**Single-arm SCARA wafer transfer robot**

**Who needs it, and why**
- Builders of etching tools. In the tool's front end, at atmospheric pressure, it carries single 300 mm wafers between carrier, aligner and load lock.
- A premium product: cleanliness and uptime come before price.
- Volume: 200 a year.

**Motion, measured at the blade's vacuum port**
- Lift: at least 250 mm, at 250 mm/s.
- Turn: at least 300°, at 300°/s.
- Straight radial reach: from 320 mm in front of the turning axis to 140 mm behind it.
- Repeatability: 0.1 mm.
- Load: 2.5 kg, blade and wafer together.
- The arm must not sink when power fails.

**Room and mass**
- Fixed body: within 300 x 280 mm in plan, connectors included, mating plugs not.
- Blade seat at its lowest: no more than 720 mm above the mounting face.
- Mass: 40 kg at most.

**Environment and service**
- Air of ISO 14644-1 class 3, 15 to 35 °C.
- Motors, switches and valve can be changed without soldering.

**What it must fit**
- Host: four M8 threads on 240 x 206 mm.
- Existing controller, standing apart: feeds 100 V servo motors and 24 V. Its cables need one 24-pin and one 16-pin round connector and two 25-pin D connectors.
- Vacuum supply: 6 mm tube, -53 to -80 kPa. The controller must be told that the wafer is gripped.
- Existing blade: four M3 screws on 12.5 x 34 mm, two 3 mm pins 20 mm apart, and between them a port sealed by a 4 x 1 O-ring. Its wafer sensor has two 2.2 mm plastic fibres, and the robot must carry the amplifier.
- The host tool provides guards and interlocks.

# The design

## What the reach asks of the arm

The blade's port sits 25 mm ahead of the wrist pivot, so the wrist must run from 295 mm in front of the turning axis to 165 mm behind it. Two equal links give a straight radial path if the elbow turns twice as far as the shoulder, the other way, and the wrist turns back by half the elbow's angle.

Links of 145 mm would end at 290 mm, 5 mm short. I take 166 mm. The wrist then reaches 332 mm, and 125° of fold brings it to 332 x cos 125° = -190 mm. The port covers 357 to -165 mm.

I design for 3 kg, taken at the port. At full reach that tilts the shoulder with 29.4 N x 0.357 m = 10.5 N m. The arm's own weight adds to this, and so does a blade whose centre lies beyond the port. A crossed roller bearing of 40 x 65 x 10 mm is to take this in one row; its moment rating must still be checked against the whole sum.

## One motor for three joints

A motor at each joint would hang motors and gears on the elbow and drag their cables through 250° of elbow travel beside the wafer. Instead, toothed belts tie elbow and wrist to the shoulder. A 100-tooth pulley fixed to the hub drives 50 teeth at the elbow; 25 teeth fixed to the upper arm drive 50 at the wrist. The ratios are exact, and no wire enters the arm.

Both belts are AT3, 10 mm wide. Idlers on their backs set the tension, and also set the arm straight at assembly.

## Turning without play

A planetary gearbox with 3 arcminutes of play would let the wrist wander by 0.29 mm at 332 mm. I use two hollow strain wave gears of ratio 50, each behind a 24:48 belt. At 6000 rpm the 200 W motors turn the joints at 6000 / 100 = 60 rpm, or 360°/s.

The gears stand one above the other on the column's axis. The upper one turns a 46 mm hollow shaft with the hub. The lower one turns a 20 mm shaft inside it, which swings the upper arm.

I assume that a sealed gear drags 0.38 N m at its input, 0.19 at the motor. That leaves (0.318 - 0.19) x 100 x 0.9 = 11.5 N m rated at each joint. The motors' peak would give 68 N m, and 1,430 N in the elbow belt. The servo drives are therefore limited to 18 N m, which is 18 / 0.0477 = 377 N. The belt maker has yet to confirm that pull with the pretension on top.

## Lifting the drives with the arm

The rotation and reach motors could stay on the base and drive splined shafts. But 0.01 mm of play on a spline of 10 mm radius becomes 0.33 mm at the wrist. So both drives ride on the lift carriage, and I accept the extra moving mass.

The carriage runs on two size 15 rails with four blocks. With arm and payload it weighs about 19 kg by estimate, or 186 N. A 15 x 5 ball screw lifts it through a 32:48 belt:

- 300 mm/s needs 3,600 rpm at the screw and 5,400 at the motor, which may run at 6,000.
- The motor's 0.32 N m brake holds 0.32 x 1.5 x 2π / 0.005 = 603 N, 3.2 times the load. A 10 mm lead would halve that to 1.6 times.

Urethane buffers stand 2 mm past each end of the 300 mm stroke.

## Keeping particles below the wafer

Motors, screw and rails stay inside the housing. Only a 96 mm aluminium column comes out, through a 98 mm throat and a PVC collar, with a 1 mm gap all round. A 60 mm fan draws air down through the gaps and blows it out low on the left side. The hub and the arm's skirt ring form labyrinths above.

## Vacuum and wires across turning joints

A hose looped round each joint would flex beside the wafer. The vacuum instead enters the reach shaft's 8 mm bore through a rotary union. It then passes through short fixed tubes, channels milled in the link floors, and hollow joint posts with O-ring swivels. The narrowest bore is 1.6 mm, in the tube barbs. A valve, a filter and a pressure switch stand behind the backbone.

The hub needs only 24 V, two signals and an earth, for the wafer sensor and the reach switch. A slip ring would wear, so one five-core cable lies in about three and a half loose turns inside the column. A cable chain serves the carriage.

## Frame and processes for 200 a year

An upright 6061 backbone, 120 mm wide, stands on a 260 x 226 x 8 mm stainless base. It is sawn from its own extrusion, and both rail pads are milled in one set-up. Two side strips help it to carry the top plate. The housing is 206 mm wide, which leaves the four host bolts outside the covers.

- **Link floors, shells, decks:** milled from 6061 plate. Casting tools are hard to justify at this volume, and porous walls would be a risk in the vacuum path.
- **Column, shafts, posts, rings:** turned. The reach shaft's spindle is ground after welding, so that its bearing seat runs true to the shaft.
- **Driven and arm pulleys:** hobbed in 6061 and hard anodised.
- **Covers:** 1.2 mm stainless 304, laser-cut and folded, held by screws.
- **Cable combs:** acetal, milled so that each cable snaps into its own keyhole.

Bought: motors, strain wave gears, ball screw, rails, bearings, belts, motor pulleys, idlers, cable chain, union, valve, filter, switches, fan and connectors.

## Order of assembly

1. Base, backbone, rails, ball screw and lift motor.
2. Carriage with both gears, then motors and belts.
3. Rotation shaft with its sensor cable, then the column over it.
4. Interface board, vacuum units, strips, cable chain and top plate.
5. Hub, reach shaft, shoulder pulley, junction board and rotary union.
6. Upper arm, forearm and wrist. The idlers set the arm straight before the lid closes.
7. Connector frame, the harness soldered on the bench, tests, covers.

## Check against the brief

- **Lift:** met, 300 mm at 300 mm/s.
- **Turn:** met, 340° at 360°/s.
- **Reach:** met, 357 mm in front to 165 mm behind.
- **Repeatability 0.1 mm:** to be tested. The encoders sit on the motors, so they don't see stretch in the arm belts.
- **Load 2.5 kg:** met for lifting, with 186 N at 3 kg against 0.318 x 3,000 / 5,400 x 1.5 x 2π / 0.005 x 0.9 = 300 N rated, if the motor keeps its power above 3,000 rpm. Fast arm moves are estimated at up to 14 N m for a moment, and are to be tested. So are the arm's sag and the wrist bearings with a blade whose centre lies beyond the port.
- **Power failure:** holding is met, with 3.2 times the load. The drop before the brake grips is to be worked out from its closing time, and tested.
- **Fixed body:** met, 260 x 250 mm with connectors and screw heads.
- **Lowest blade seat:** met, 647.5 mm.
- **Mass:** estimated at 30 to 34 kg, to be weighed.
- **ISO class 3, and 35 °C with the covers on:** to be tested.
- **Service:** met. Motors, switches, valve and fan have plugs or spring clamps.
- **Host, controller, vacuum and blade interfaces:** met as given. The pressure switch reports the grip, and the hub carries the fibre amplifier. The fibres' free loop to the blade isn't in the model yet; its length and bends must be worked out. Grip time through the 1.6 mm bores is to be tested.
- **Price:** not costed.

Weak spots that stay open:

- The arm belts depend on the 18 N m limit, a controller setting. The controller must also halve the rotation's limit while the wrist is within 200 mm of the axis. The buyer must still say whether the existing controller can do this. Both need checking at commissioning.
- The gears' drag is an assumption, and the rated torque depends on it. The gear maker's figure is needed before release.
- The sensor cable flexes on a radius of about 25 mm. Its life is to be tested.
- At the top overrun, 4.8 mm remains between the column's screw heads and the top plate once the buffers are met. A run at full speed may use 4.3 mm of it by estimate. This must be measured before release, and stiffer buffers fitted if it proves more.
- If a levelling screw lifts a corner of the base, that anchor must be shimmed before it is tightened.

design.py (build123d, millimetres) builds the pieces and their assembly, and ends with product, the parts list, where each made piece names the folder of its shop programs. Its other words: bodies: what moves as one, the first standing still; joins: how the copies of a body hold; joints: a tree, each at 0 in the pose drawn; loops: pins that close a linkage; couples: gears, screws, belts and cables; order: each copy with the way it comes from, and how far; show: about six seconds of the product at work; stands: false if it is held, hung or bolted down; mounted: what a wall, door or bench holds; limp: a chain's hinge; carries: the load of its use; yearly: how many are made in a year; spec: the ratings, loads, sizes and flows of such a product; drives: what moves each axis; tools: tool points with their payload; unit: two parts of one bought reducer or screw; harnesses: wires and cables with their ends, holds and runs, cut to length; tolerances: datums, sizes and fits that matter, by piece. Part 1 of 7:

FILE: design.py
"""Single-arm SCARA wafer transfer clean robot: lift, rotation and straight reach."""

import math
from functools import cache

from build123d import *


# ---------------------------------------------------------------- sizes

# Metric screws: pitch, clearance hole, cap head, hex key
PITCH = {2.5: 0.45, 3: 0.5, 4: 0.7, 5: 0.8, 6: 1.0, 8: 1.25}
CLEAR = {2.5: 2.9, 3: 3.4, 4: 4.5, 5: 5.5, 6: 6.6, 8: 9}
HEAD = {2.5: 4.5, 3: 5.5, 4: 7, 5: 8.5}
KEY = {2.5: 2, 3: 2.5, 4: 3, 5: 4}
COUNTERBORE = {2.5: 5, 3: 6, 4: 7.5, 5: 9.5}
SINK = 2.24  # head of ISO 10642, in diameters
BUTTON_HEAD = (1.9, 0.55)  # ISO 7380, in diameters
HEX_HEAD = {3: (5.5, 2), 4: (7, 2.8)}
SMALL_KEY = {2.5: 1.5, 3: 2, 4: 2.5}
PAN_HEAD = {2.5: (5, 2.1), 3: (5.6, 2.4), 4: (8, 3.1)}
FIT, EASY_FIT = 0.04, 0.1  # taken off every spigot: those that centre a drive, and the wide ones
BREAK = 0.3  # lead-in on turned edges
SEAT_GRIP, SHAFT_GRIP, SOFT_GRIP = 0.02, 0.02, 0.3  # interference of the arm's bearings, of the rotation bearing, and of urethane sleeves
PIN_GRIP, PIN_PLAY, PIN_SLOT = 0.02, 0.02, 1.5  # a dowel is tight in one piece; in the other it finds a hole or a short slot

# Sealed bearings: bore, inner ring, outside, width; each is drawn as two plain rings
B6804, B6010, B6001, B6000 = (20, 23.8, 32, 7), (50, 59.6, 80, 16), (12, 17.1, 28, 8), (10, 15.1, 26, 8)
RB4010 = (40, 52.3, 65, 10)  # crossed rollers

# Base and housing; heights count from the base plate's underside
BASE_W, BASE_T, BASE_R = 260, 8, 6
HOUSE_W, HOUSE_D, HOUSE_TOP = 206, 226, 511
TOP_W, TOP_D, TOP_T, TOP_BEVEL = 208, 228, 10, 5
MOUNT_X, MOUNT_Y = 120, 103
JACK_X, JACK_Y, JACK_L = 119, 86, 25  # the base lies flat on its host; if these screws lift a corner, its anchor is shimmed before it is tightened
COVER_T, COVER_Z0, COVER_Z1, SEAM_GAP = 1.2, 8.5, 510, 0.6
INNER_X, INNER_Y = HOUSE_W / 2 - COVER_T, HOUSE_D / 2 - COVER_T
FRAME_H = HOUSE_TOP - BASE_T
STRIP_T, STRIP_W, STRIP_PIN_DEPTH, STRIP_PIN_HOLE = 8, 40, 8, 4.3
STRIP_X = INNER_X - STRIP_T / 2
SEAM_Y, SEAM_ZS = 9, (35, 185, 335, 485)  # four screw pairs along each seam
FOOT_SCREW_Z, HEAD_SCREW_Z, FRONT_FOOT_XS, SIDE_HEAD_Y = 15.5, 500, (-30, 50), -82
BLOCK_L, BLOCK_T, BLOCK_PITCH, FOOT_BLOCK_H, HEAD_BLOCK_H = 30, 8, 20, 12, 16
RATING_W, RATING_H, RATING_T, RATING_FRONT, RATING_REAR = 50, 31, 0.5, (10, 131), (0, 47)
FAN_Y, FAN_Z, FAN_W, FAN_T, FAN_PITCH, FAN_BORE = -69, 47, 60, 15, 50, 57  # it blows out low through the left side
FAN_GAP, FAN_BRACKET_W, FAN_BRACKET_T, FAN_FOOT_L, FAN_FOOT_PITCH = 0.8, 66, 2, 30, 30
VENT_W, VENT_PITCH, VENT_LENGTHS = 5, 8, (26, 44, 52, 54, 52, 44, 26)
EARTH_AT, EARTH_STUD_L, LUG_T, LUG_L, LUG_AXIS = (-10, -66), 20, 0.8, 14, 1.6
FRAME_SINK, STRIP_SINK, RAIL_SINK, DECK_SINK, SMALL_SINK = 5.2, 4.2, 5.3, 5.5, 3.2  # depths of counterbores

# Connector plate: places are x and height
PANEL_W, PANEL_H, PANEL_T, PANEL_R, PANEL_AT, PANEL_PITCH = 112, 83, 2, 5, (8, 63), (98, 70)
PANEL_Y = -HOUSE_D / 2 - PANEL_T
WINDOW_W, WINDOW_H, PANEL_GAP = 88, 74, 0.5  # the frame's window, and the cover's gap round the plate
FRAME_RIM, FRAME_EAR_L, FRAME_EAR_H, FRAME_EAR_XS = 6, 22, 13, (69.5, 79)
MOTOR_SOCKET_AT, SUPPLY_SOCKET_AT = (-17.3, 82.3), (16.3, 82.3)
MOTOR_SOCKET, SUPPLY_SOCKET = (26, 26, (2, 8, 14)), (22, 23, (1, 5, 10))  # barrel, screw square, pins in each ring
SOCKET_KEYS, SOCKET_KEY_W = (90, 200, 235, 305, 340), 1.6
D_SUBS = ((-8.7, 54.3, 0), (42.4, 71.2, 90))  # with their turn
D_POSTS, D_FLANGE, D_SHELL = 47.04, (53, 12.5, 0.8), (39.8, 9.2, 6)  # IEC 60807-3, 25 pins
INLET_AT = (24.7, 38)
SOCKET_BACK, D_BACK, INLET_BACK, CUP_L, SOCKET_CUP_D, D_CUP_D = 10, 4, 14, 2.5, 1.8, 1.4  # depths behind the plate, and solder cups

AXIS_X, AXIS_Y = 16, -45
HEADING = 186
LINK = 166
PAYLOAD_KG = 3  # blade and wafer
RAISED, STROKE = 28, 300  # the buffers are met 2 past each end; under them the column's head has 6 more to the collar
LIFT_RANGE, TURN_RANGE, REACH_RANGE = (-RAISED, STROKE - RAISED), (-86, 254), (-125, 0)

# Backbone and lift; x counts from the column's axis
WEB_W, WEB_Y, WEB_T, PAD_W, PAD_Y, RIB_T, RIB_Y = 120, 76, 10, 24, 58, 10, 106
WEB_BACK = WEB_Y + WEB_T
GATES, GATE_W = ((34, 86), (94, 110), (404, 456)), 11  # cable gates in the ribs, from and to
RAIL_X, RAIL_W, RAIL_L, RAIL_Z, RAIL_PITCH = 48, 15, 480, 26, 60  # ISO 12090 size 15
GUIDE_W, GUIDE_L, GUIDE_H, GUIDE_PITCH = 34, 56.6, 28, 26
RAIL_HOLES = [RAIL_PITCH / 2 + RAIL_PITCH * k for k in range(RAIL_L // RAIL_PITCH)]
BACKBONE_HOLES = [(s * x, y) for s in (-1, 1) for x, y in ((RAIL_X, 80), (WEB_W / 2 - RIB_T / 2, 100))]
BACKBONE_DOWELS = [(s * 30, WEB_Y + WEB_T / 2) for s in (-1, 1)]
DOWEL_D, DOWEL_L, DOWEL_OUT, PIN_D, PIN_L, FLAG_PIN_L = 5, 12, 4, 4, 12, 16
STRIP_HOLES = [(s * STRIP_X, t * SEAM_Y) for s in (-1, 1) for t in (-1, 1)]
SCREW_Y, SCREW_D, LEAD, LIFT_SPEED = 51, 15, 5, 300  # with this lead the brake holds over three times the loaded carriage
SCREW_Z0, LOCKNUT_Z, BRACKET_Z, THREAD_Z0, THREAD_Z1 = 12, 34, 41, 60, 462
BRACKET_W, BRACKET_FRONT, BRACKET_BOLT_X, BRACKET_GRIP, STEADY_H, CAP_PITCH, CAP_T = 58, 18, 22.5, 21, 14, 27, 3
NUT_D, NUT_L, NUT_FLANGE_D, NUT_FLANGE_T, NUT_CIRCLE, NUT_ANGLES = 34, 52, 57, 11, 45, (30, 150, 210, 330)
BUFFER_D, BUFFER_H, BUFFER_X = 12, 17, 55
LIFT_BELT_Z = 18
RELIEF_W, RELIEF_T, RELIEF_Z, RELIEF_R = 44, 6, 32, 8.5  # room in the web for the lift belt to stand up behind its pulley
FLOAT = 0.3  # the upper bearing floats this much each way
STEADY_Z = THREAD_Z1 - FLOAT
SWITCH_ZS, SWITCH_Y, SWITCH_PITCH = (101, 411), 69, 19  # they trip 1 past the stroke and 1 before the buffers

# Carriage; x and y count from the column's axis, heights hold at the bottom of the stroke
SADDLE_W, SADDLE_T, SADDLE_Z0, SADDLE_Z1 = 134, 12, 27, 192
SADDLE_BACK = PAD_Y - GUIDE_H - AXIS_Y
SADDLE_FACE = SADDLE_BACK - SADDLE_T
REBATE_W, REBATE_T, REBATE_H = 80, 4, 8  # lets the saddle pass the lift belt and its pulley while the buffers give
GUIDE_ZS = (60, 156)
GUIDE_HOLES = [(s * RAIL_X + u * GUIDE_PITCH / 2, z + v * GUIDE_PITCH / 2) for s in (-1, 1) for z in GUIDE_ZS for u in (-1, 1) for v in (-1, 1)]
NUT_SEAT_Z, NUT_BRACKET_W, NUT_BRACKET_H = 101, 56, 40
NUT_BRACKET_HOLES = [(s * 22, z) for s in (-1, 1) for z in (122, 134)]
DECK_T, LOWER_DECK_Z, UPPER_DECK_Z, LOWER_DECK_W, DECK_BOLT_XS, REGISTER = 15, 100, 175, 96, (-24, -8, 8, 24), 2
DECK_DOWEL_X, ALIGN_HOLE, ALIGN_HEAD = 39, 6, 10  # oversize holes let the ball screw be aligned
TONGUE_W, TONGUE_END, EAR_X, LOWER_DECK_R, UPPER_DECK_R, DECK_FLAT_X = 20, -95, 32, 4, 50, -50.5
DECK_NOTCH_X, DECK_NOTCH_YS, DECK_RELIEF_YS = 41.5, (17.5, 53), (19, 33)  # the lower deck's notch for three lines; the upper deck steps back for the chain
FLAG_ZS, FLAG_T = (99, 113), 2

# Hollow strain wave gears, size 20; their teeth and bearings aren't drawn
GEAR_D, GEAR_CASE_H, GEAR_CIRCLE, GEAR_OUT_D, GEAR_OUT_Z, GEAR_OUT_CIRCLE, GEAR_OUT_ANGLE = 90, 25, 84, 70, 41.5, 62, 22.5
GEAR_PILOT_D, GEAR_IN_D, GEAR_IN_L, GEAR_BORE, GEAR_IN_CIRCLE, GEAR_RATIO = 50, 30, 10, 21, 25.5, 50
REACH_GEAR_Z, TURN_GEAR_Z = (z + REGISTER - GEAR_CASE_H for z in (LOWER_DECK_Z, UPPER_DECK_Z))
FLANGE_T = 6

# Servo motors, frame 40: 100 W with a brake for the lift, 200 W for rotation and reach
MOTOR_W, MOTOR_L, BRAKE_MOTOR_L, MOTOR_EAR, MOTOR_CIRCLE, MOTOR_PILOT, MOTOR_SHAFT_D, MOTOR_SHAFT_L = 40, 94.5, 127.5, 5, 46, 30, 8, 25
MOTOR_OUTLETS, HOOD_W, HOOD_H = {"power": 28, "encoder": 10}, 12, 9  # angled sockets, from the rear end
OUTLET_ROOMS = {"power": (7.2, 7.2, 6), "encoder": (9.8, 5.8, 4)}  # for Micro-Fit 2 x 2 and CLIK-Mate 5
MOTOR_TORQUE, MOTOR_PEAK, LIFT_RPM, MOTOR_RPM = 0.318, 0.95, 3000, 6000
GEAR_DRAG, EFFICIENCY = 0.38, 0.9  # N m that a sealed strain wave gear takes at its input without load, and what any gearing passes on of the rest
# Both servo drives of the arm limit their torque, in N m at the joint and over the gear's drag, which they measure and feed forward.
# With the blade blocked, endwise or sideways 200 past the wrist, neither arm belt then gets more than 377 N.
ARM_LIMIT = 18  # a quarter over what the fastest move takes; the controller halves the rotation's while the wrist is within 200 of the axis
BELT_OUT, MOTOR_SIDE, MOTOR_PLATE_T = 19, 31, 5
MOTOR_SLOTS = [(-13, MOTOR_SIDE - 3), (13, MOTOR_SIDE + 3)]
LIFT_MOTOR_SLOTS = [(x, MOTOR_SIDE + 3) for x, _ in MOTOR_SLOTS]  # clear of the tall motor
MOTOR_SLOT_W, MOTOR_TRAVEL = 5.5, 5

# AT3 belts and pulleys
TOOTH_PITCH, TOOTH_DEPTH, CORD_OFFSET, BELT_T, BELT_W, PULLEY_W = 3, 1.1, 0.2, 0.8, 10, 12
TOOTH_TIP, TOOTH_FLANK, GROOVE_ROOT = 1.5, 25, 1.6  # the AT3 tooth, and a groove that is 0.1 wider
MOTOR_TEETH, PINION_TEETH, DRIVEN_TEETH, SHOULDER_TEETH, ELBOW_TEETH, FIXED_TEETH, WRIST_TEETH = 32, 24, 48, 100, 50, 25, 50
LIFT_BELT, GEAR_BELT, ELBOW_BELT, WRIST_BELT = 300, 270, 567, 450
PULLEY_HUB_D, PULLEY_HUB_H, PULLEY_WEB, JOURNAL_D, PULLEY_HOLE = 22, 8, 3, 10, 2.7

# Column, throat and collar
COLUMN_D, COLUMN_TOP = 96, 579
COLUMN_BORE, FOOT_D, FOOT_T, FOOT_CIRCLE, COLUMN_CIRCLE = 84, 114, 12, 106, 90
TUBE_BORE, BORED_FOOT, BORED_HEAD, SPOT_D, SPOT_R = 80, 25, 6, 9.6, 56.5  # the tube is bored at its ends only
SLEEVE_D, SLEEVE_L, SENSOR_D, SENSOR_L, SENSOR_PITCH, SENSOR_GAP, BUSH_D = 7.5, 5, 5, 26, 0.5, 0.5, 5
COLUMN_Z = UPPER_DECK_Z + DECK_T + RAISED
# The rotation's two switches are home marks, 3 inside each end of its range; the controller ends the range, and the stop stands 3 past it
STOP_ANGLE, SENSOR_SPREAD, STOP_R, PIN_R = 180, 13, 36.5, 40
EXIT_ANGLE, EXIT_Z, EXIT_ROOM_D, EXIT_ROOM_H = 283, 17, 14, 4.5  # where the sensor cable leaves the column
SHELF_Z, SHELF_T, SHELF_D, SHELF_BORE, SHELF_GAP, SHELF_PLAY = 13.5, 1.5, 85.2, 57, 10, 0.1
THROAT_BORE, THROAT_SPIGOT_D, THROAT_CIRCLE, NECK_D, NECK_H, THROAT_D = 98, 102, 111, 102, 7, 120
COLLAR_D, COLLAR_Z, COLLAR_H, COLLAR_SLIT, COLLAR_ANGLE = 130, 524, 19, 0.8, 274
COLLAR_SEAT, COLLAR_NOTCH_X, COLLAR_NOTCH_R, COLLAR_SCREW_R, COLLAR_SCREW_Z = 13.5, 51.5, 1.5, 58, 12
HEAD_D, HEAD_NOTCH_W, HEAD_NOTCH_H = 104, 20, 3
HEAD_H, CLAMP_RING_T = 19, 3
TURN_FLOAT = 1.5  # the gear alone holds the rotation shaft endwise; the upper bearing's outer ring floats this much each way

# Shafts
TURN_SHAFT_D, TURN_SHAFT_BORE, TURN_SHAFT_CIRCLE, TURN_SHAFT_TOP, CABLE_WINDOW_Z = 46, 38, 44, 602, 545
SHAFT_COLLAR_D, SHAFT_COLLAR_H = 55, 16  # it fills the bore of the cable shelf
TURN_SHAFT_Z = TURN_GEAR_Z + GEAR_OUT_Z + RAISED
REACH_SHAFT_D, REACH_SHAFT_BORE, REACH_SHAFT_Z = 20, 8, 56 + RAISED
REACH_HUB_Z, REACH_HUB_H, REACH_HUB_D = REACH_GEAR_Z + GEAR_OUT_Z + RAISED, 17, 50
FLAT_X, JAW_ANGLE, JAW_W, JAW_T, JAW_PITCH, JAW_GAP = 8, 67.5, 38, 12, 28, 1  # the shaft's flat and the jaw that is screwed onto it
UNION_M, UNION_PITCH, UNION_DEPTH, YOKE_RING = 10, 1, 8, (9, 1.5)
UNION_W, UNION_Z, UNION_PLAY = 18, 23, 0.4  # the union's body hangs on its rotor, with this play all round in the stay's fork

# Hub
HUB_D, HUB_BORE, HUB_Z, HUB_TOP, HUB_CIRCLE = 131, 105, 580, 608, 116
HUB_PLATE_D, HUB_PLATE_BORE, HUB_LIP_D, HUB_BOSS_D = 124, 34, 57, 108
HUB_PLATE_Z, SHOULDER_Z = 600, 611
HUB_CABLE_Z, HUB_CABLE_D, HUB_GROOVE_W, HUB_GROOVE_TOP, HUB_GROOVE_END = 604.5, 4.5, 5, 7, 35
HUB_WAY_D, HUB_WAY_Z, HUB_DROP_L = 4, 5, 8  # drilled ways keep both leads off the clamp ring that turns under them
SKIRT_D, SKIRT_H, SKIRT_NOTCH = 135, 6.3, 7
SKIRT_BORE, SKIRT_CIRCLE = 110, 122

# Shoulder
SHOULDER_BODY_D, SHOULDER_CIRCLE, SHOULDER_TOP, SHOULDER_SCREW_Z = 88, 78, 635.3, 623
SHOULDER_BEARING_Z, OUTER_ABUTMENT, SHOULDER_OPENING = 620, 58, 97
SPINDLE_D, SPINDLE_CIRCLE, SPINDLE_RING_T = 47, 33, 3
WELD_NECK_D, WELD_NECK_L, SOCKET_FLOOR_Z = 24, 12, 628
UNDERCUT_D, UNDERCUT_W = 39.4, 1.5  # for the grinding wheel's corner
REACH_STOP_R, REACH_STOP_ANGLE, REACH_SLOT_W, REACH_SLEEVE_D, REACH_SLEEVE_L = 50, 180, 11, 8, 3.5
# The reach switch stands in the shoulder pulley, under a magnet in the yoke: at any heading it is on from about 6 before REACH_HOME to the folded stop
REACH_HOME, REACH_SENSOR_ANGLE, REACH_SENSOR_D, REACH_SENSOR_L, REACH_SET_Z, MAGNET_D, MAGNET_T = -121, -8, 4, 18, 620, 6, 2

# Links; x runs along the link from its inner pivot
SHOULDER_R, TIP_R = 68, 30
ARM_Z, ARM_FLOOR_T, ARM_SHELL_H = 615, 7, 22
FORE_Z, FORE_FLOOR_T, FORE_SHELL_H = 645, 5, 20
ARM_DECK, FORE_DECK = ARM_Z + ARM_FLOOR_T, FORE_Z + FORE_FLOOR_T
SHELL_WALL, SHELL_ROOF, BOSS_R = 3, 2, 3.6
ROOF_GROOVE_XS, ROOF_GROOVE_W, ROOF_GROOVE_T = (-8, 140), 15, 1  # over the forearm's vacuum tube and its two blocks
SCREW_INSET, POST_SQUARE = 4.2, 10
TAPER = math.asin((SHOULDER_R - TIP_R) / LINK)
ARM_SCREWS, ARM_MID_SCREWS = ([(x, s * ((SHOULDER_R - SCREW_INSET) / math.cos(TAPER) - x * math.tan(TAPER))) for s in (-1, 1)] for x in (148, 74))
ARM_TOP_ANGLES = (90, 180, 270)
LID_END, LID_RIM, LID_PLAY, LID_BED, LID_R, SHELL_SINK = 130, 1, 0.25, 2.1, 3.2, 6.5
LID_INSET, LID_ANGLES, LID_XS = 5.2, (135, 225), (37, 120)
FORE_SCREWS = [(LINK / 2 + k * 59, s * (TIP_R - SCREW_INSET)) for k in (-1, 0, 1) for s in (-1, 1)]
ARM_BLOCK_HOLES = ((-31.5, -12), (-31.5, 12), (-43.5, -10), (-43.5, 10))  # from the post
FORE_BLOCK_HOLES = ((-31.5, -12), (-31.5, 12), (-43.5, 0))
SLIDE_PITCH, FORE_SLIDE = 17, (85, 10)  # a slide's screw next to its idler
SLIDE_W, SLIDE_T, SLIDE_END, SLIDE_NOSE, SLIDE_TRAVEL = 13, 2, 4.5, 7.5, 4
IDLER_D, IDLER_FLANGE_D, IDLER_SLEEVE_D, IDLER_BORE, IDLER_H = 20, 22, 8, 5, BELT_W + 2  # 20 is the least for the back of an AT3 belt
IDLER_AT, SHIM_T, IDLER_ROOM_D = (14, 5), 1.5, 23  # a wrist idler's place on its slide, and its room in the shell's wall
ARM_IDLER_AT, ARM_SLIDE_Y, ARM_SLIDE_PITCH, ARM_SLIDE_TRAVEL = (96, 29), 11, 16, 5  # the idler at mid travel, and its two screws
ARM_SLIDE_W, ARM_SLIDE_T, ARM_SLIDE_NOSE, ARM_SLIDE_TAIL, ARM_SHIM_T, SLIDE_PLAY, SLIDE_BED = 28, 3, 7.5, 8, 0.5, 0.3, 1.5
YOKE_D, YOKE_BORE, YOKE_Z, YOKE_T, YOKE_CIRCLE, YOKE_FACE, YOKE_ANGLES = 119, 100, 636, 5, 109, 58, (14, 100, 155, 205, 260, 346)
YOKE_NOTCH_X, YOKE_NOTCH_W, YOKE_NOTCH_R = 28, 14, 4.2
POST_FOOT_D, POST_SINK, POST_CIRCLE, JOINT_BORE, SPACER_D, NIP = 23.5, 0.6, 14, 29, 23, 0.2
STACK_NIP, POST_NIP = 0.4, 1  # gaps that let the lift screw's bearings, and those on a post, be clamped
PRELOAD = 0.1  # each inner spacer is ground shorter than its own pulley's land, by the pair's measured end play and 0.02: about 100 N
PILOT_L, POST_SOCKET = 5, 5  # a swivel's pilot seals on the wall of its post's socket, whatever the stack's height
TIMING_PIN_D, TIMING_PIN_DEPTH = 2.5, 4
ELBOW_NECK_D, ELBOW_CIRCLE, WRIST_NECK_D, WRIST_CIRCLE = 45, 38.5, 43, 37.5
ELBOW_TEETH_H, WRIST_TEETH_H = BELT_W + 2, BELT_W + 2.5
SHOULDER_TEETH_Z, FORE_IDLER_Z = ARM_DECK - SLIDE_BED + ARM_SLIDE_T + ARM_SHIM_T, FORE_DECK - SLIDE_BED + SLIDE_T + SHIM_T
ELBOW_BEARING_ZS, WRIST_BEARING_ZS, FIXED_Z, FIXED_H = (624, 639.5), (651.5, 661.5), 651, WRIST_TEETH_H
FIXED_SINK, FIXED_WELL_D, SWIVEL_BOSS_D, SWIVEL_BOSS_H = 6.2, 12, 11, 3  # the swivel's boss dips into the fixed pulley
NOSE_D, PASSAGE_D, PORT_D, PORT_X, BLOCK_FACE, ARM_TUBE_Z, FORE_TUBE_Z = 8, 2.5, 2, -32.5, -38, 638.5, 666
PORT_RING, RING_SEAT_D, RING_SEAT_H, GASKET_T, UNION_GASKET_T = (3, 1.5), 6, 1.15, 0.4, 1
CHANNEL_W, CHANNEL_H, INLAY_T, INLAY_BED, INLAY_W, INLAY_END_D, INLAY_PLAY = 2, 1.7, 0.5, 0.6, 4.8, 8, 0.1
SWIVEL_RING, GROOVE_D, GROOVE_W, GROOVE_LIP = (5.5, 1.5), 5.6, 2, 0.7
POST_BORE, RETAINER_ROOM = 3, 0.6
BLOCK_FOOT_L, BLOCK_FOOT_W, BLOCK_FOOT_T, LOW_FOOT_T, TOWER_W = 20, 32, 3.3, 2.3, 10  # the low foot lies under the wrist belt
SWIVEL_W, SWIVEL_LEG_X, SWIVEL_FACE, SWIVEL_END, SWIVEL_END_W = 13, 13.5, 20, 34, 7
SWIVEL_FOOT_T, SWIVEL_HOLES = 3.5, ((25, 0), (30.5, 0))

# Wrist
WRIST_Z, WRIST_T, SEAT_T, SEAT_X0, SEAT_X1 = 671, 9, 3, 12.5, 38
LAND_W, LAND_Z = 44, 4.5  # the raised face that the blade is screwed onto
BLADE_HOLES = [(x, s * 17) for x in (19, 31.5) for s in (-1, 1)]
BLADE_PORT_X, PORT_SEAT_D, PORT_SEAT_H = 25, 6, 0.75  # for an ISO 3601 O-ring 4 x 1, midway between the screws
BLADE_PINS, BLADE_PIN_D, BLADE_PIN_L, BLADE_PIN_OUT = [(BLADE_PORT_X, s * 10) for s in (-1, 1)], 3, 6, 2
WRIST_ANGLES, WRIST_PORT_Z, WRIST_DROP_X, PLUG_L, RETAINER_T = (70, 145, 215, 290), 6.5, 8, 3, 2.5

# Sensor box on the hub; x runs along the reach
BOX_X0, BOX_X1, BOX_L, BOX_Z, BOX_H, BOX_T, TRAY_T, TAB_W = 69, 118.5, 170, 588.5, 25, 1, 5, 28
BOX_END_SCREW_X, BOX_SIDE_SCREW_Y = 87, 33
TAB_X, TAB_HOLES = 53, ((56.8, -9), (57.5, 0), (56.8, 9))
DUCT_HOLES, AMPLIFIER_HOLES, TERMINAL_HOLES, TIE_HOLE = ((78, 57), (88, 57)), ((86, 13), (86, 29)), ((94, -67), (113, -67)), (72, -3)
DUCT_Y0, DUCT_Y1, DUCT_H, DUCT_END, DUCT_T = 68, 83.8, 11, -90, 1.2
DUCT_LIP = 6  # the leg toward the hub is lower, to clear the brake's punch
DUCT_FOOT_XS, DUCT_FOOT_Y, DUCT_CLAMP_T = (73, 94), 52, 3
COUPLER_X, COUPLER_SIZE, FIBRE_X, FIBRE_PITCH, FIBRE_Z = -64, (16, 11, 7.6), 111, 5, 5.6
AMPLIFIER_XS, AMPLIFIER_YS, AMPLIFIER_H = (82, 116), (-17, 37), 10  # its ports leave the fibres a radius of 30
TERMINAL_W, POLE_PITCH, TIER_ZS, ENTRY_D = 12, 2.2, (2.5, 6, 9.5), 1.6  # one spring clamp for each wire

# Behind the backbone; x counts from the column's axis
BOARD_W, BOARD_H, BOARD_AT, BOARD_PITCH, BOARD_STAND = 62, 110, (-17, 250), (53, 76), 5
BOARD_T, BOARD_R, BOARD_HOLE, HEADER_INSET = 1.6, 2, 3.2, 1
HEADERS = {"brake": (-26.5, -1), "fan": (-19.5, -1), "supply": (-12.5, -1), "signals": (2.5, -1), "lower switch": (18.5, -1), "valve": (26.5, -1),
           "upper switch": (-12, 1), "carriage": (4, 1), "pressure": (20, 1)}  # side-entry JST PH, but ZE for the supply and GH for the fan: x, and lower or upper edge
VACUUM_X, VACUUM_T = 30, 15
GATE_Y = WEB_BACK + VACUUM_T / 2
VACUUM_UNITS = {"Vacuum valve": (150, 60), "Vacuum filter": (240, 50), "Pressure switch": (320, 40)}  # middle, length
UNIT_HOLES, FILTER_EARS, FILTER_EAR_T, COIL_X, COIL_T = ((-6, -10), (6, 10)), ((-11, 0), (11, 0)), 2, -19, 9

# Junction board on the lower deck's front; x counts from the column's axis
JUNCTION_W, JUNCTION_H, JUNCTION_Z, JUNCTION_PITCH, TRUNK_Z = 60, 36, 119, 48, 127
JUNCTION_HEADERS = {"left": -21, "right": -10, "hub": 10}  # side-entry JST PH on its upper edge

# Cables and hoses, and what holds them
POWER_D, ENCODER_D, TRUNK_D, HOSE_D, LEAD_D, THIN_LEAD_D, FIBRE_D = 5.7, 4.4, 4.5, 4, 3, 2.4, 2.2
PAIR_D, LOOM_D, SLEEVED_D = 8.6, 5, 2.8  # bundles: a motor's two cables, the control wires in their braid, two wires in a sleeve
COMB_W, COMB_H, COMB_AXIS, COMB_WEB, COMB_LIP = 8, 7.5, 3, 1.5, 0.4
WAY_W = {"power": POWER_D, "encoder": ENCODER_D, "trunk": TRUNK_D, "hose": HOSE_D, "screw": 5}
COMBS = {"Band comb": ("reach encoder", "rotation encoder", "reach power", "rotation power", "screw"),
         "Head comb": ("trunk", "hose", "reach encoder", "rotation encoder", "screw", "reach power", "rotation power"),
         "Deck comb": ("screw", "hose", "rotation encoder", "rotation power"),
         "Twin comb": ("lift encoder", "screw", "lift power")}  # what lies side by side in each
BAND_X, BAND_Z, RISER_Y, RISER_ZS, HEAD_COMB_AT, DECK_COMB_Y = 56, 38.5, 78, (84, 231), (3, 341), 25.5  # the combs' screws
RISER_STAND, ARCH_COMB_ANGLE = 15, 35  # the band rises clear of the lift's flag; its last comb stands this far round the arch
FLOOR_COMB_AT, LIFT_COMB_AT = (-35, -52), (9, 50)  # the lift motor's cables, on the base and on the left strip
TIE_PLATE_T, TIE_PLATE_W, TIE_PLATE_X, TIE_PITCH, TIE_SLOT_D = 2, 9, -45, 7.5, 3.6
TIE_PLATE_HOLES = [(TIE_PLATE_X, z) for z in (34, 60)]
FINGER_ZS, FINGER_X = {"power": 69, "encoder": 42}, -38.5  # the tie plate's two fingers, and their first bridge
BRIDGES = {"lift power": 1, "reach power": 3, "rotation power": 4, "lift encoder": 0, "reach encoder": 2, "rotation encoder": 3}
MOUNT_L, MOUNT_W, MOUNT_H, MOUNT_FLOOR, MOUNT_WELL, MOUNT_SLOT = 13, 9, 5, 2, 7, (3.2, 1.6)  # tie mounts
FLOOR_TIES = {"loom front": (58, -52), "loom rear": (58, 8), "hose front": (81, -12), "hose rear": (83, 62)}  # on the base
WEB_TIES = {"loom low": (30, 50, 90), "loom high": (-18, 150, 0), "brake": (-41, 135, 0), "fan": (-33, 155, 0),
            "trunk low": (-13, 350, 0), "trunk high": (35, 447, 90), "hose high": (30, 390, 0)}  # behind the backbone, with their turn
FAN_TIES, RIB_TIE_Z, FRAME_TIE_AT, SADDLE_TIE_AT, DECK_TIE_AT = ((-12, 105), (13, 175)), 135, (59, 66), (-12, 53), (-6, -52)
CLIP_ARM, CLIP_T, CLIP_W, LEAD_CLIP, CABLE_CLIP = 5.5, 1, 8, 3.2, 4.4  # P-clips
WEB_CLIPS = {"lower switch": (8.5, 135, 0), "upper switch high": (10, 404, 90), "upper switch low": (-36, 350, 180)}  # their screws and turns
GATE_CLIP_AT, RIM_CLIP_X, RIM_CLIP_ANGLE = (61, 439.5), 6, 245  # on the backbone's side, and on the upper deck's rim
GUARD_YS, GUARD_ZS, GUARD_STAND, GUARD_HOLES = (9, 52, 64), (346, 404, 472), 6, [(14, z) for z in (402, 460)]  # it steps back round the upper switch
TIE_H, TIE_ZS, COIL_FOOT_Z, COIL_FOOT_ANGLE, COIL_R, COIL_TURNS = 11, (510, 365, 320), 22, 325, 33, 3  # the sensor cable's whole turns; the shelf's gap passes over the shaft's posts
UNION_PORT_ANGLE, UNION_PORT_Z, UNION_PORT_R = 30, 11, 20

# Cable chain; it hangs in a U from the right strip to the lower deck, with 22 to spare below the stroke and 38 above
CHAIN_PITCH, CHAIN_LINKS, CHAIN_STRAIGHT, CHAIN_BENT, CHAIN_STOPS = 20, 15, 7.75, 7, (-8, 27)  # hinges above the U and in it, and how far each bends back and in
CHAIN_W, CHAIN_H, CHAIN_ROOM_W, CHAIN_ROOM_H, CROSSBAR_W, CHAIN_SHELF = 25.2, 16, 20, 13, 8, (-1.2, -0.2)
CHEEK_D, CHEEK_T, CHAIN_PIN_D, CHAIN_PLAY = 10, 1, 6, 0.1
CLAMP_L, CLAMP_W, CLAMP_H, CLAMP_PITCH, CLAMP_GRIP, CLAMP_DROP = 26, 26, 12, 18, 23, 14.5  # end brackets
OUTER_ROW, INNER_ROW = (CHAIN_SHELF[1] + CHAIN_ROOM_H / 2) / 2, (CHAIN_SHELF[0] - CHAIN_ROOM_H / 2) / 2  # a shelf parts power from signals
LANES = {"reach power": (-5, OUTER_ROW), "rotation power": (5, OUTER_ROW),
         "trunk": (-7.5, INNER_ROW), "hose": (-2.5, INNER_ROW), "reach encoder": (2.5, INNER_ROW), "rotation encoder": (7.5, INNER_ROW)}
TROUGH_ZS, TROUGH_W, TROUGH_BACK, TROUGH_FRONT, TROUGH_HOLES = (73, 228), 27.6, 10, -8, ((16.3, 110), (16.3, 215))
CHAIN_TURN = 180 / CHAIN_BENT

UP, DOWN, LEFT, RIGHT, FRONT, BACK = (0, 0, 1), (0, 0, -1), (-1, 0, 0), (1, 0, 0), (0, -1, 0), (0, 1, 0)
ON_FLOOR = (Align.CENTER, Align.CENTER, Align.MIN)
CUT = Mode.SUBTRACT


# ---------------------------------------------------------------- patterns and features

def polar(r, angle):
    return r * math.cos(math.radians(angle)), r * math.sin(math.radians(angle))


def ring(circle, count, start=0.0):
    return [polar(circle / 2, start + 360 * k / count) for k in range(count)]


def spread(circle, angles):
    return [polar(circle / 2, a) for a in angles]


def corners(w, h, at=(0, 0)):
    return [(at[0] + u * w / 2, at[1] + v * h / 2) for u in (-1, 1) for v in (-1, 1)]


def level(points, z, dx=0):
    """Places in plan, at a height."""
    return [(x + dx, y, z) for x, y in points]


def wall(points, y, dx=0):
    """Places given by x and height, on an upright face."""
    return [(x + dx, y, z) for x, z in points]


def disc(d, z0, z1, at=(0, 0), mode=Mode.ADD):
    with Locations((*at, z0)):
        Cylinder(d / 2, z1 - z0, align=ON_FLOOR, mode=mode)


def slab(x0, x1, y0, y1, z0, z1, mode=Mode.ADD):
    with Locations(((x0 + x1) / 2, (y0 + y1) / 2, (z0 + z1) / 2)):
        Box(abs(x1 - x0), abs(y1 - y0), abs(z1 - z0), mode=mode)


def drill(points, way, d, depth):
    with Locations(*[Plane(p, z_dir=way) for p in points]):
        Cylinder(d / 2, depth, align=ON_FLOOR, mode=CUT)


def tap(points, way, m, depth):
    """A blind thread; the core drill goes three pitches further."""
    drill(points, way, m, depth)
    drill(points, way, m - PITCH[m], depth + 3 * PITCH[m])


def counterbore(points, way, m, sink, depth):
    drill(points, way, CLEAR[m], depth)
    drill(points, way, COUNTERBORE[m], sink)


def countersink(points, way, m, depth):
    """For ISO 10642 heads."""
    drill(points, way, CLEAR[m], depth)
    with Locations(*[Plane(p, z_dir=way) for p in points]):
        Cone(SINK * m / 2, m / 2, (SINK - 1) * m / 2, align=ON_FLOOR, mode=CUT)


def dowel_holes(points, way, d, depth):
    """A hole for the first dowel, and a slot along x for the second."""
    drill(points[:1], way, d + PIN_PLAY, depth)
    with BuildSketch(Plane(points[1], x_dir=RIGHT, z_dir=way)) as slot:
        SlotCenterToCenter(PIN_SLOT, d + PIN_PLAY)
    extrude(slot.sketch, depth, way, mode=CUT)


def lead_in(d, z, way):
    """Chamfer at the mouth of a bore on the axis."""
    with Locations(Plane((0, 0, z), z_dir=way)):
        Cone(d / 2 + BREAK, d / 2, BREAK, align=ON_FLOOR, mode=CUT)


def turned(*steps, edge=BREAK):
    """Half section through (diameter, z) corners, anticlockwise, with its square outside corners broken."""
    points, out = [Vector(d / 2, z) for d, z in steps], []
    for a, p, b in zip(points[-1:] + points, points, points[1:] + points[:1]):
        u, v = p - a, b - p
        broken = edge and p.X > 0 and u.normalized().cross(v.normalized()).Z > 0.99 and min(u.length, v.length) > 3 * edge
        out += [p - u.normalized() * edge, p + v.normalized() * edge] if broken else [p]
    return Plane.XZ * Face(Wire.make_polygon(out))


def hexagon(flats, z):
    with BuildSketch(Plane.XY.offset(z)) as sketch:
        RegularPolygon(flats / 2, 6, major_radius=False)
    return sketch.sketch


def channel(plane, u0, u1, v0, v1, t):
    """Section of a folded U with its floor at v0 and its legs up to v1; the inside radius is one thickness."""
    way = math.copysign(1, v1 - v0)
    with BuildSketch(plane) as sketch:
        with Locations(((u0 + u1) / 2, v1)):
            RectangleRounded(u1 - u0, 2 * abs(v1 - v0), 2 * t)
            RectangleRounded(u1 - u0 - 2 * t, 2 * abs(v1 - v0) - 2 * t, t, mode=CUT)
            Rectangle(u1 - u0, abs(v1 - v0), align=(Align.CENTER, Align.MIN if way > 0 else Align.MAX), mode=CUT)
    return sketch.sketch


def pitch_radius(teeth):
    return teeth * TOOTH_PITCH / math.tau


def tip_radius(teeth):
    return pitch_radius(teeth) - CORD_OFFSET


def tooth(width):
    """Corners of a belt's tooth or a pulley's groove of that width at its narrow end; x points outward from the tip circle."""
    over = 0.1
    mouth = width / 2 + (TOOTH_DEPTH + over) * math.tan(math.radians(TOOTH_FLANK))
    return (-TOOTH_DEPTH, -width / 2), (over, -mouth), (over, mouth), (-TOOTH_DEPTH, width / 2)


def toothed(teeth, z):
    """Outline of an AT3 pulley."""
    with BuildSketch(Plane.XY.offset(z)) as sketch:
        Circle(tip_radius(teeth))
        with PolarLocations(tip_radius(teeth), teeth):
            Polygon(*tooth(GROOVE_ROOT), align=None, mode=CUT)
    return sketch.sketch


def centres(length, small, large):
    """Centre distance of two pulleys in a belt of that pitch length."""
    free = (length - (small + large) * TOOTH_PITCH / 2) / 4
    return free + math.sqrt(free**2 - ((large - small) * TOOTH_PITCH / math.pi) ** 2 / 8)


def belt_path(wheels):
    """Anticlockwise round wheels (x, y, teeth): for each, the angle at which the belt comes on, its wrap, and the span to the next.

    An idler on the belt's back counts as a wheel with a negative number of teeth."""
    leaving, spans = [], []
    for a, b in zip(wheels, wheels[1:] + wheels[:1]):
        step, apart = pitch_radius(a[2]) - pitch_radius(b[2]), math.dist(a[:2], b[:2])
        leaving.append(math.degrees(math.atan2(b[1] - a[1], b[0] - a[0]) - math.acos(step / apart)))
        spans.append(math.sqrt(apart**2 - step**2))
    return [(leaving[k - 1], (leaving[k] - leaving[k - 1]) % math.copysign(360, wheels[k][2]), span) for k, span in enumerate(spans)]


def meshed(wheels):
    """The place of every tooth of the belt, and the turn that brings each wheel into mesh with it; the first wheel has none."""
    path, places, turns = belt_path(wheels), [], []
    ahead = -path[0][0] * wheels[0][2] / 360 % 1  # pitches to the next tooth
    for (x, y, teeth), (come, wrap, span) in zip(wheels, path):
        step, wrapped = 360 / teeth, wrap * teeth / 360
        turns.append((come + ahead * step) % step)
        while ahead < wrapped + span / TOOTH_PITCH:
            places.append(Pos(x, y) * Rot(0, 0, come + step * min(ahead, wrapped)) * Pos(tip_radius(teeth), TOOTH_PITCH * max(ahead - wrapped, 0)))
            ahead += 1
        ahead -= wrapped + span / TOOTH_PITCH
    return places, turns


def tensioned(length, root_teeth, tip_teeth, idler, travel):
    """A link's four wheels, with the idlers let out until a belt of that length just goes round."""
    back = -(IDLER_D / 2 + BELT_T - CORD_OFFSET) * math.tau / TOOTH_PITCH
    for hundredths in range(100 * travel):
        x, y = idler[0], idler[1] - travel / 2 + hundredths / 100
        wheels = (0, 0, root_teeth), (x, -y, back), (LINK, 0, tip_teeth), (x, y, back)
        if sum(pitch_radius(wheel[2]) * math.radians(wrap) + span for wheel, (_, wrap, span) in zip(wheels, belt_path(wheels))) <= length:
            return wheels
    raise ValueError(f"the idlers can't take up a belt of {length}")


def link_outline(root_r, inset=0.0, z=0.0):
    lean = math.degrees(math.acos((root_r - TIP_R) / LINK))
    (x0, y0), (x1, y1) = polar(root_r - inset, lean), polar(TIP_R - inset, lean)
    with BuildSketch(Plane.XY.offset(z)) as sketch:
        with BuildLine():
            ThreePointArc((x0, y0), (inset - root_r, 0), (x0, -y0))
            Line((x0, -y0), (LINK + x1, -y1))
            ThreePointArc((LINK + x1, -y1), (LINK + TIP_R - inset, 0), (LINK + x1, y1))
            Line((LINK + x1, y1), (x0, y0))
        make_face()
    return sketch.sketch


def d_outline(grow, z):
    """The shell of a D connector, with its flanks at 10 degrees."""
    with BuildSketch(Plane.XY.offset(z)) as sketch:
        Trapezoid(D_SHELL[0] + 1 + 2 * grow, D_SHELL[1] + 2 * grow, 80, rotation=180)
        fillet(sketch.vertices(), 2.8 + grow)
    return sketch.sketch


def chain_bends(lift):
    """The angle of each hinge. The U climbs one link for two pitches of lift."""
    first = CHAIN_STRAIGHT - lift / (2 * CHAIN_PITCH)
    return [CHAIN_TURN * max(0, min(k + 1, first + CHAIN_BENT) - max(k, first)) for k in range(CHAIN_LINKS)]


def comb_ways(comb):
    """Each line's place from the comb's screw, and its diameter."""
    widths = [WAY_W[name.split()[-1]] for name in COMBS[comb]]
    middles = {name: sum(widths[:k]) + k * COMB_WEB + widths[k] / 2 for k, name in enumerate(COMBS[comb])}
    return {name: (x - middles["screw"], d) for (name, x), d in zip(middles.items(), widths)}


# Places that follow from the sizes
LIFT_CENTRES = centres(LIFT_BELT, MOTOR_TEETH, DRIVEN_TEETH)
LIFT_MOTOR_AT = (AXIS_X - LIFT_CENTRES, SCREW_Y)
TURN_MOTOR_AT = (-math.sqrt(centres(GEAR_BELT, PINION_TEETH, DRIVEN_TEETH) ** 2 - MOTOR_SIDE**2), MOTOR_SIDE)
REACH_MOTOR_AT = (TURN_MOTOR_AT[0], -MOTOR_SIDE)

LIFT_WHEELS = (0, 0, DRIVEN_TEETH), (-LIFT_CENTRES, 0, MOTOR_TEETH)
TURN_WHEELS = (0, 0, DRIVEN_TEETH), (*TURN_MOTOR_AT, PINION_TEETH)
REACH_WHEELS = (0, 0, DRIVEN_TEETH), (*REACH_MOTOR_AT, PINION_TEETH)
ELBOW_WHEELS = tensioned(ELBOW_BELT, SHOULDER_TEETH, ELBOW_TEETH, ARM_IDLER_AT, ARM_SLIDE_TRAVEL)
FORE_IDLER_AT = FORE_SLIDE[0] + IDLER_AT[0], FORE_SLIDE[1] + IDLER_AT[1]
WRIST_WHEELS = tensioned(WRIST_BELT, FIXED_TEETH, WRIST_TEETH, FORE_IDLER_AT, SLIDE_TRAVEL)
ELBOW_MESH, WRIST_MESH = (meshed(wheels)[1][2] for wheels in (ELBOW_WHEELS, WRIST_WHEELS))
REACH_BELT_Z, TURN_BELT_Z = (z - GEAR_IN_L - PULLEY_WEB + PULLEY_W / 2 for z in (REACH_GEAR_Z, TURN_GEAR_Z))
DECK_SEAT = LOWER_DECK_Z + DECK_T - (TURN_BELT_Z - BELT_OUT)
BASE_SEAT = LIFT_BELT_Z + BELT_OUT - BASE_T
BUFFER_HOLES = [(AXIS_X + s * BUFFER_X, AXIS_Y + SADDLE_FACE + SADDLE_T / 2) for s in (-1, 1)]
JACK_HOLES = corners(2 * JACK_X, 2 * JACK_Y)
FOOT_BLOCKS = [(0, INNER_Y - BLOCK_T / 2, 0)]  # x, y, turn; it only backs the rear cover's edge
HEAD_BLOCKS = [(0, s * (INNER_Y - BLOCK_T / 2), 0) for s in (-1, 1)] + [(s * (INNER_X - BLOCK_T / 2), SIDE_HEAD_Y, 90) for s in (-1, 1)]
FOOT_BLOCK_HOLES, HEAD_BLOCK_HOLES = ([(x + u, y + v) for x, y, a in blocks for u, v in ring(BLOCK_PITCH, 2, a)] for blocks in (FOOT_BLOCKS, HEAD_BLOCKS))
PANEL_HOLES = corners(*PANEL_PITCH, PANEL_AT)
FRAME_HOLES = [(PANEL_AT[0] + s * x, BLOCK_T / 2 - INNER_Y) for s in (-1, 1) for x in FRAME_EAR_XS]
SOCKET_HOLES = corners(MOTOR_SOCKET[1], MOTOR_SOCKET[1], MOTOR_SOCKET_AT) + corners(SUPPLY_SOCKET[1], SUPPLY_SOCKET[1], SUPPLY_SOCKET_AT)
POST_HOLES = [(x + u, z + v) for x, z, a in D_SUBS for u, v in ring(D_POSTS, 2, a)]
FLAT_L = REACH_HUB_Z + REACH_HUB_H + 3 - REACH_SHAFT_Z
JAW_HOLES = [(s * JAW_PITCH / 2, (FLANGE_T + REACH_HUB_H) / 2) for s in (-1, 1)]
PIN_Z = TURN_SHAFT_Z + FLANGE_T / 2
SENSOR_ANGLES = (STOP_ANGLE - SENSOR_SPREAD, STOP_ANGLE + SENSOR_SPREAD)
REACH_SENSOR_AT, MAGNET_AT = spread(SHOULDER_CIRCLE, (REACH_SENSOR_ANGLE, REACH_SENSOR_ANGLE - REACH_HOME))
STAY_W, STAY_T, STAY_PITCH, STAY_END = 30, 2, 18, SADDLE_BACK - REBATE_T
STAY_HOLES = [(s * STAY_PITCH / 2, (SADDLE_FACE + STAY_END) / 2) for s in (-1, 1)]
CHAIN_FALL, CHAIN_SPAN = map(sum, zip(*[polar(CHAIN_PITCH, sum(chain_bends(0)[:k + 1])) for k in range(CHAIN_LINKS)]))
CLAMP_X, CLAMP_Y, CLAMP_Z = STRIP_X - STRIP_T / 2 - CLAMP_L - AXIS_X, -CHAIN_SPAN - AXIS_Y, RAISED + LOWER_DECK_Z + DECK_T / 2 + CHAIN_FALL
STRIP_WIRING_HOLES = [(0, BAND_Z), HEAD_COMB_AT, LIFT_COMB_AT, *FAN_TIES]
FRAME_WIRING_HOLES = [*TIE_PLATE_HOLES, (BAND_X, BAND_Z), FRAME_TIE_AT]
WEB_WIRING_HOLES = [(x, z) for x, z, _ in (*WEB_TIES.values(), *WEB_CLIPS.values())]
ARCH_Y, ARCH_Z = (RISER_Y + HEAD_COMB_AT[0] + sum(x for x, _ in comb_ways("Head comb").values() if x > 0)) / 2, HEAD_COMB_AT[1] + COMB_W / 2
ARCH_COMB_AT = [a + b for a, b in zip((ARCH_Y, ARCH_Z), polar(RISER_Y - ARCH_Y, ARCH_COMB_ANGLE))]
RISER_HOLES = [(WEB_W / 2, RISER_Y, z) for z in RISER_ZS] + [(WEB_W / 2, *ARCH_COMB_AT)]
GATE_CLIP_HOLE = (WEB_W / 2, *GATE_CLIP_AT)
RIB_TIE_HOLE = (-WEB_W / 2, GATE_Y, RIB_TIE_Z)
DECK_COMB_HOLE = (DECK_NOTCH_X, DECK_COMB_Y, LOWER_DECK_Z + DECK_T / 2)
RIM_WAYS = FRONT, (*polar(1, RIM_CLIP_ANGLE), 0)
RIM_HOLES = level([(RIM_CLIP_X, -FOOT_D / 2), [c + UPPER_DECK_R - FOOT_D / 2 for c in polar(UPPER_DECK_R, RIM_CLIP_ANGLE)]], UPPER_DECK_Z + DECK_T / 2)
TERMINAL_X, TERMINAL_FACE = (TERMINAL_HOLES[0][0] + TERMINAL_HOLES[1][0]) / 2, TERMINAL_HOLES[0][1] + TERMINAL_W / 2
POLE_XS = {net: TERMINAL_X + POLE_PITCH * (k - 2) for k, net in enumerate(("EARTH", "REACH", "GND", "+24V", "WAFER"))}
FIBRE_XS, FIBRE_YS = ([middle + s * FIBRE_PITCH / 2 for s in (-1, 1)] for middle in (FIBRE_X, (DUCT_Y0 + DUCT_Y1) / 2))
FAN_X = FAN_GAP + FAN_BRACKET_T - INNER_X
FAN_FOOT_HOLES = [(FAN_X + FAN_FOOT_L - 7, FAN_Y + s * FAN_FOOT_PITCH / 2) for s in (-1, 1)]
JUNCTION_HOLES = [(s * JUNCTION_PITCH / 2, LOWER_DECK_Z + DECK_T / 2) for s in (-1, 1)]
BASE_THREADS = {
    8: JACK_HOLES,
    4: BUFFER_HOLES + [(LIFT_MOTOR_AT[0] - x, SCREW_Y + y) for x, y in LIFT_MOTOR_SLOTS] + FAN_FOOT_HOLES + FRAME_HOLES + [EARTH_AT],
    3: FOOT_BLOCK_HOLES + [FLOOR_COMB_AT, *FLOOR_TIES.values()],
}

# Bolt circles
GEAR_HOLES = ring(GEAR_CIRCLE, 8, 22.5)
GEAR_OUT_HOLES = ring(GEAR_OUT_CIRCLE, 8, GEAR_OUT_ANGLE)
GEAR_IN_HOLES = ring(GEAR_IN_CIRCLE, 4, 45)
MOTOR_HOLES = ring(MOTOR_CIRCLE, 2, 45)
THROAT_HOLES = ring(THROAT_CIRCLE, 4, 45)
FOOT_HOLES = ring(FOOT_CIRCLE, 6, 30)
COLUMN_HOLES = ring(COLUMN_CIRCLE, 6)
TURN_SHAFT_HOLES = ring(TURN_SHAFT_CIRCLE, 8, 22.5)
HUB_HOLES = ring(HUB_CIRCLE, 4, 45)
SHOULDER_HOLES = ring(SHOULDER_CIRCLE, 6, 30)
SKIRT_HOLES = ring(SKIRT_CIRCLE, 4, 45)
ARM_TOP_SCREWS = spread(2 * (SHOULDER_R - SCREW_INSET), ARM_TOP_ANGLES) + ARM_MID_SCREWS
SPINDLE_TOP_HOLES = ring(SPINDLE_CIRCLE, 6, 30)
SPINDLE_RING_HOLES = ring(SPINDLE_CIRCLE, 6)
ELBOW_HOLES = ring(ELBOW_CIRCLE, 6, 30)
POST_TOP_HOLES = ring(POST_CIRCLE, 4)
TIMING_PIN_AT = polar(POST_CIRCLE / 2, 45)
EXIT_ROOM_AT = tuple(a + b for a, b in zip((AXIS_X, AXIS_Y), polar(FOOT_D / 2, EXIT_ANGLE)))


# ---------------------------------------------------------------- frame and covers

@cache
def make_base_plate():
    with BuildPart() as plate:
        with BuildSketch():
            RectangleRounded(BASE_W, HOUSE_D, BASE_R)
        extrude(amount=BASE_T)
        drill(level(corners(2 * MOUNT_X, 2 * MOUNT_Y), 0), UP, CLEAR[8], BASE_T)
        for m, holes in BASE_THREADS.items():
            drill(level(holes, 0), UP, m, BASE_T)
        # Fastenings of the frame
        counterbore(level(BACKBONE_HOLES, 0, AXIS_X), UP, 5, FRAME_SINK, BASE_T)
        counterbore(level(STRIP_HOLES, 0), UP, 4, STRIP_SINK, BASE_T)
        dowel_holes(level(BACKBONE_DOWELS, BASE_T, AXIS_X), DOWN, DOWEL_D, DOWEL_OUT + 0.5)
    return plate.part


@cache
def make_top_plate():
    with BuildPart() as plate:
        Box(TOP_W, TOP_D, TOP_T, align=ON_FLOOR)
        chamfer(plate.edges().group_by(Axis.Z)[-1], TOP_BEVEL)
        with BuildSketch():
            RectangleRounded(TOP_W, TOP_D, 4)
        extrude(amount=TOP_T, mode=Mode.INTERSECT)
        disc(THROAT_SPIGOT_D, 0, TOP_T, (AXIS_X, AXIS_Y), CUT)
        # Fastenings
        drill([(AXIS_X + x, AXIS_Y + y, 0) for x, y in THROAT_HOLES], UP, 3, TOP_T)
        counterbore(level(BACKBONE_HOLES, TOP_T, AXIS_X), DOWN, 5, FRAME_SINK, TOP_T)
        drill(level(ring(2 * STRIP_X, 2), 0), UP, STRIP_PIN_HOLE, PIN_L - STRIP_PIN_DEPTH + 0.5)
        tap(level(HEAD_BLOCK_HOLES, 0), UP, 3, 5)
        tap(level(BUFFER_HOLES, 0), UP, 4, 5.5)
        disc(EXIT_ROOM_D, 0, EXIT_ROOM_H, EXIT_ROOM_AT, CUT)  # room for the sensor cable while the upper buffers give
    return plate.part


@cache
def make_backbone():
    """Extruded upright with two rail pads in front and two ribs behind"""
    half = WEB_W / 2
    side = [(half - PAD_W, WEB_Y), (half - PAD_W, PAD_Y), (RAIL_X + RAIL_W / 2, PAD_Y), (RAIL_X + RAIL_W / 2, PAD_Y - 2), (half, PAD_Y - 2),
            (half, RIB_Y), (half - RIB_T, RIB_Y), (half - RIB_T, WEB_BACK)]
    with BuildPart() as bone:
        with BuildSketch(Plane.XY.offset(BASE_T)) as section:
            Polygon(*side, *[(-x, y) for x, y in reversed(side)], align=None)
            fillet([v for v in section.vertices() if round(v.Y) in (WEB_Y, WEB_BACK)], 2)
        extrude(amount=FRAME_H)
        with BuildSketch(Plane.YZ):
            for z0, z1 in GATES:
                with Locations((GATE_Y, (z0 + z1) / 2)):
                    SlotOverall(z1 - z0, GATE_W, rotation=90)
        extrude(amount=half, both=True, mode=CUT)
        slab(-half, 0, PAD_Y - 2, WEB_Y - 2.5, BASE_T, RAIL_Z, CUT)  # the lift belt passes under this pad
        with BuildSketch(Plane.XZ.offset(-WEB_Y)):
            with Locations((0, BASE_T)):
                RectangleRounded(RELIEF_W, 2 * (RELIEF_Z - BASE_T), RELIEF_R)
        extrude(amount=RELIEF_T, dir=BACK, mode=CUT)
        tap(level(BACKBONE_HOLES, BASE_T), UP, 5, 14.5)
        tap(level(BACKBONE_HOLES, HOUSE_TOP), DOWN, 5, 12.5)
        drill(level(BACKBONE_DOWELS, BASE_T), UP, DOWEL_D - PIN_GRIP, DOWEL_L - DOWEL_OUT)
        tap([(s * RAIL_X, PAD_Y, RAIL_Z + z) for s in (-1, 1) for z in RAIL_HOLES], BACK, 4, 11.5)
        drill(wall(BRACKET_BOLTS, WEB_Y), BACK, 5, WEB_T)
        tap(wall(corners(*BOARD_PITCH, BOARD_AT) + VACUUM_HOLES + FILTER_HOLES + WEB_WIRING_HOLES, WEB_BACK), FRONT, 3, 7)
        tap([(half, SWITCH_Y, z) for z in SWITCH_HOLES] + [GATE_CLIP_HOLE], LEFT, 3, 7)
        tap(RISER_HOLES, LEFT, 3, 8.5)
        tap([RIB_TIE_HOLE], RIGHT, 3, 7)
    return bone.part


BRACKET_BOLTS = [(s * BRACKET_BOLT_X, z) for z in ((BRACKET_Z + THREAD_Z0) / 2, STEADY_Z + STEADY_H / 2) for s in (-1, 1)]
VACUUM_HOLES = [(VACUUM_X + x, VACUUM_UNITS[name][0] + z) for name in ("Vacuum valve", "Pressure switch") for x, z in UNIT_HOLES]
FILTER_HOLES = [(VACUUM_X + x, VACUUM_UNITS["Vacuum filter"][0] + z) for x, z in FILTER_EARS]
SWITCH_HOLES = [z + s * SWITCH_PITCH / 2 for z in SWITCH_ZS for s in (-1, 1)]
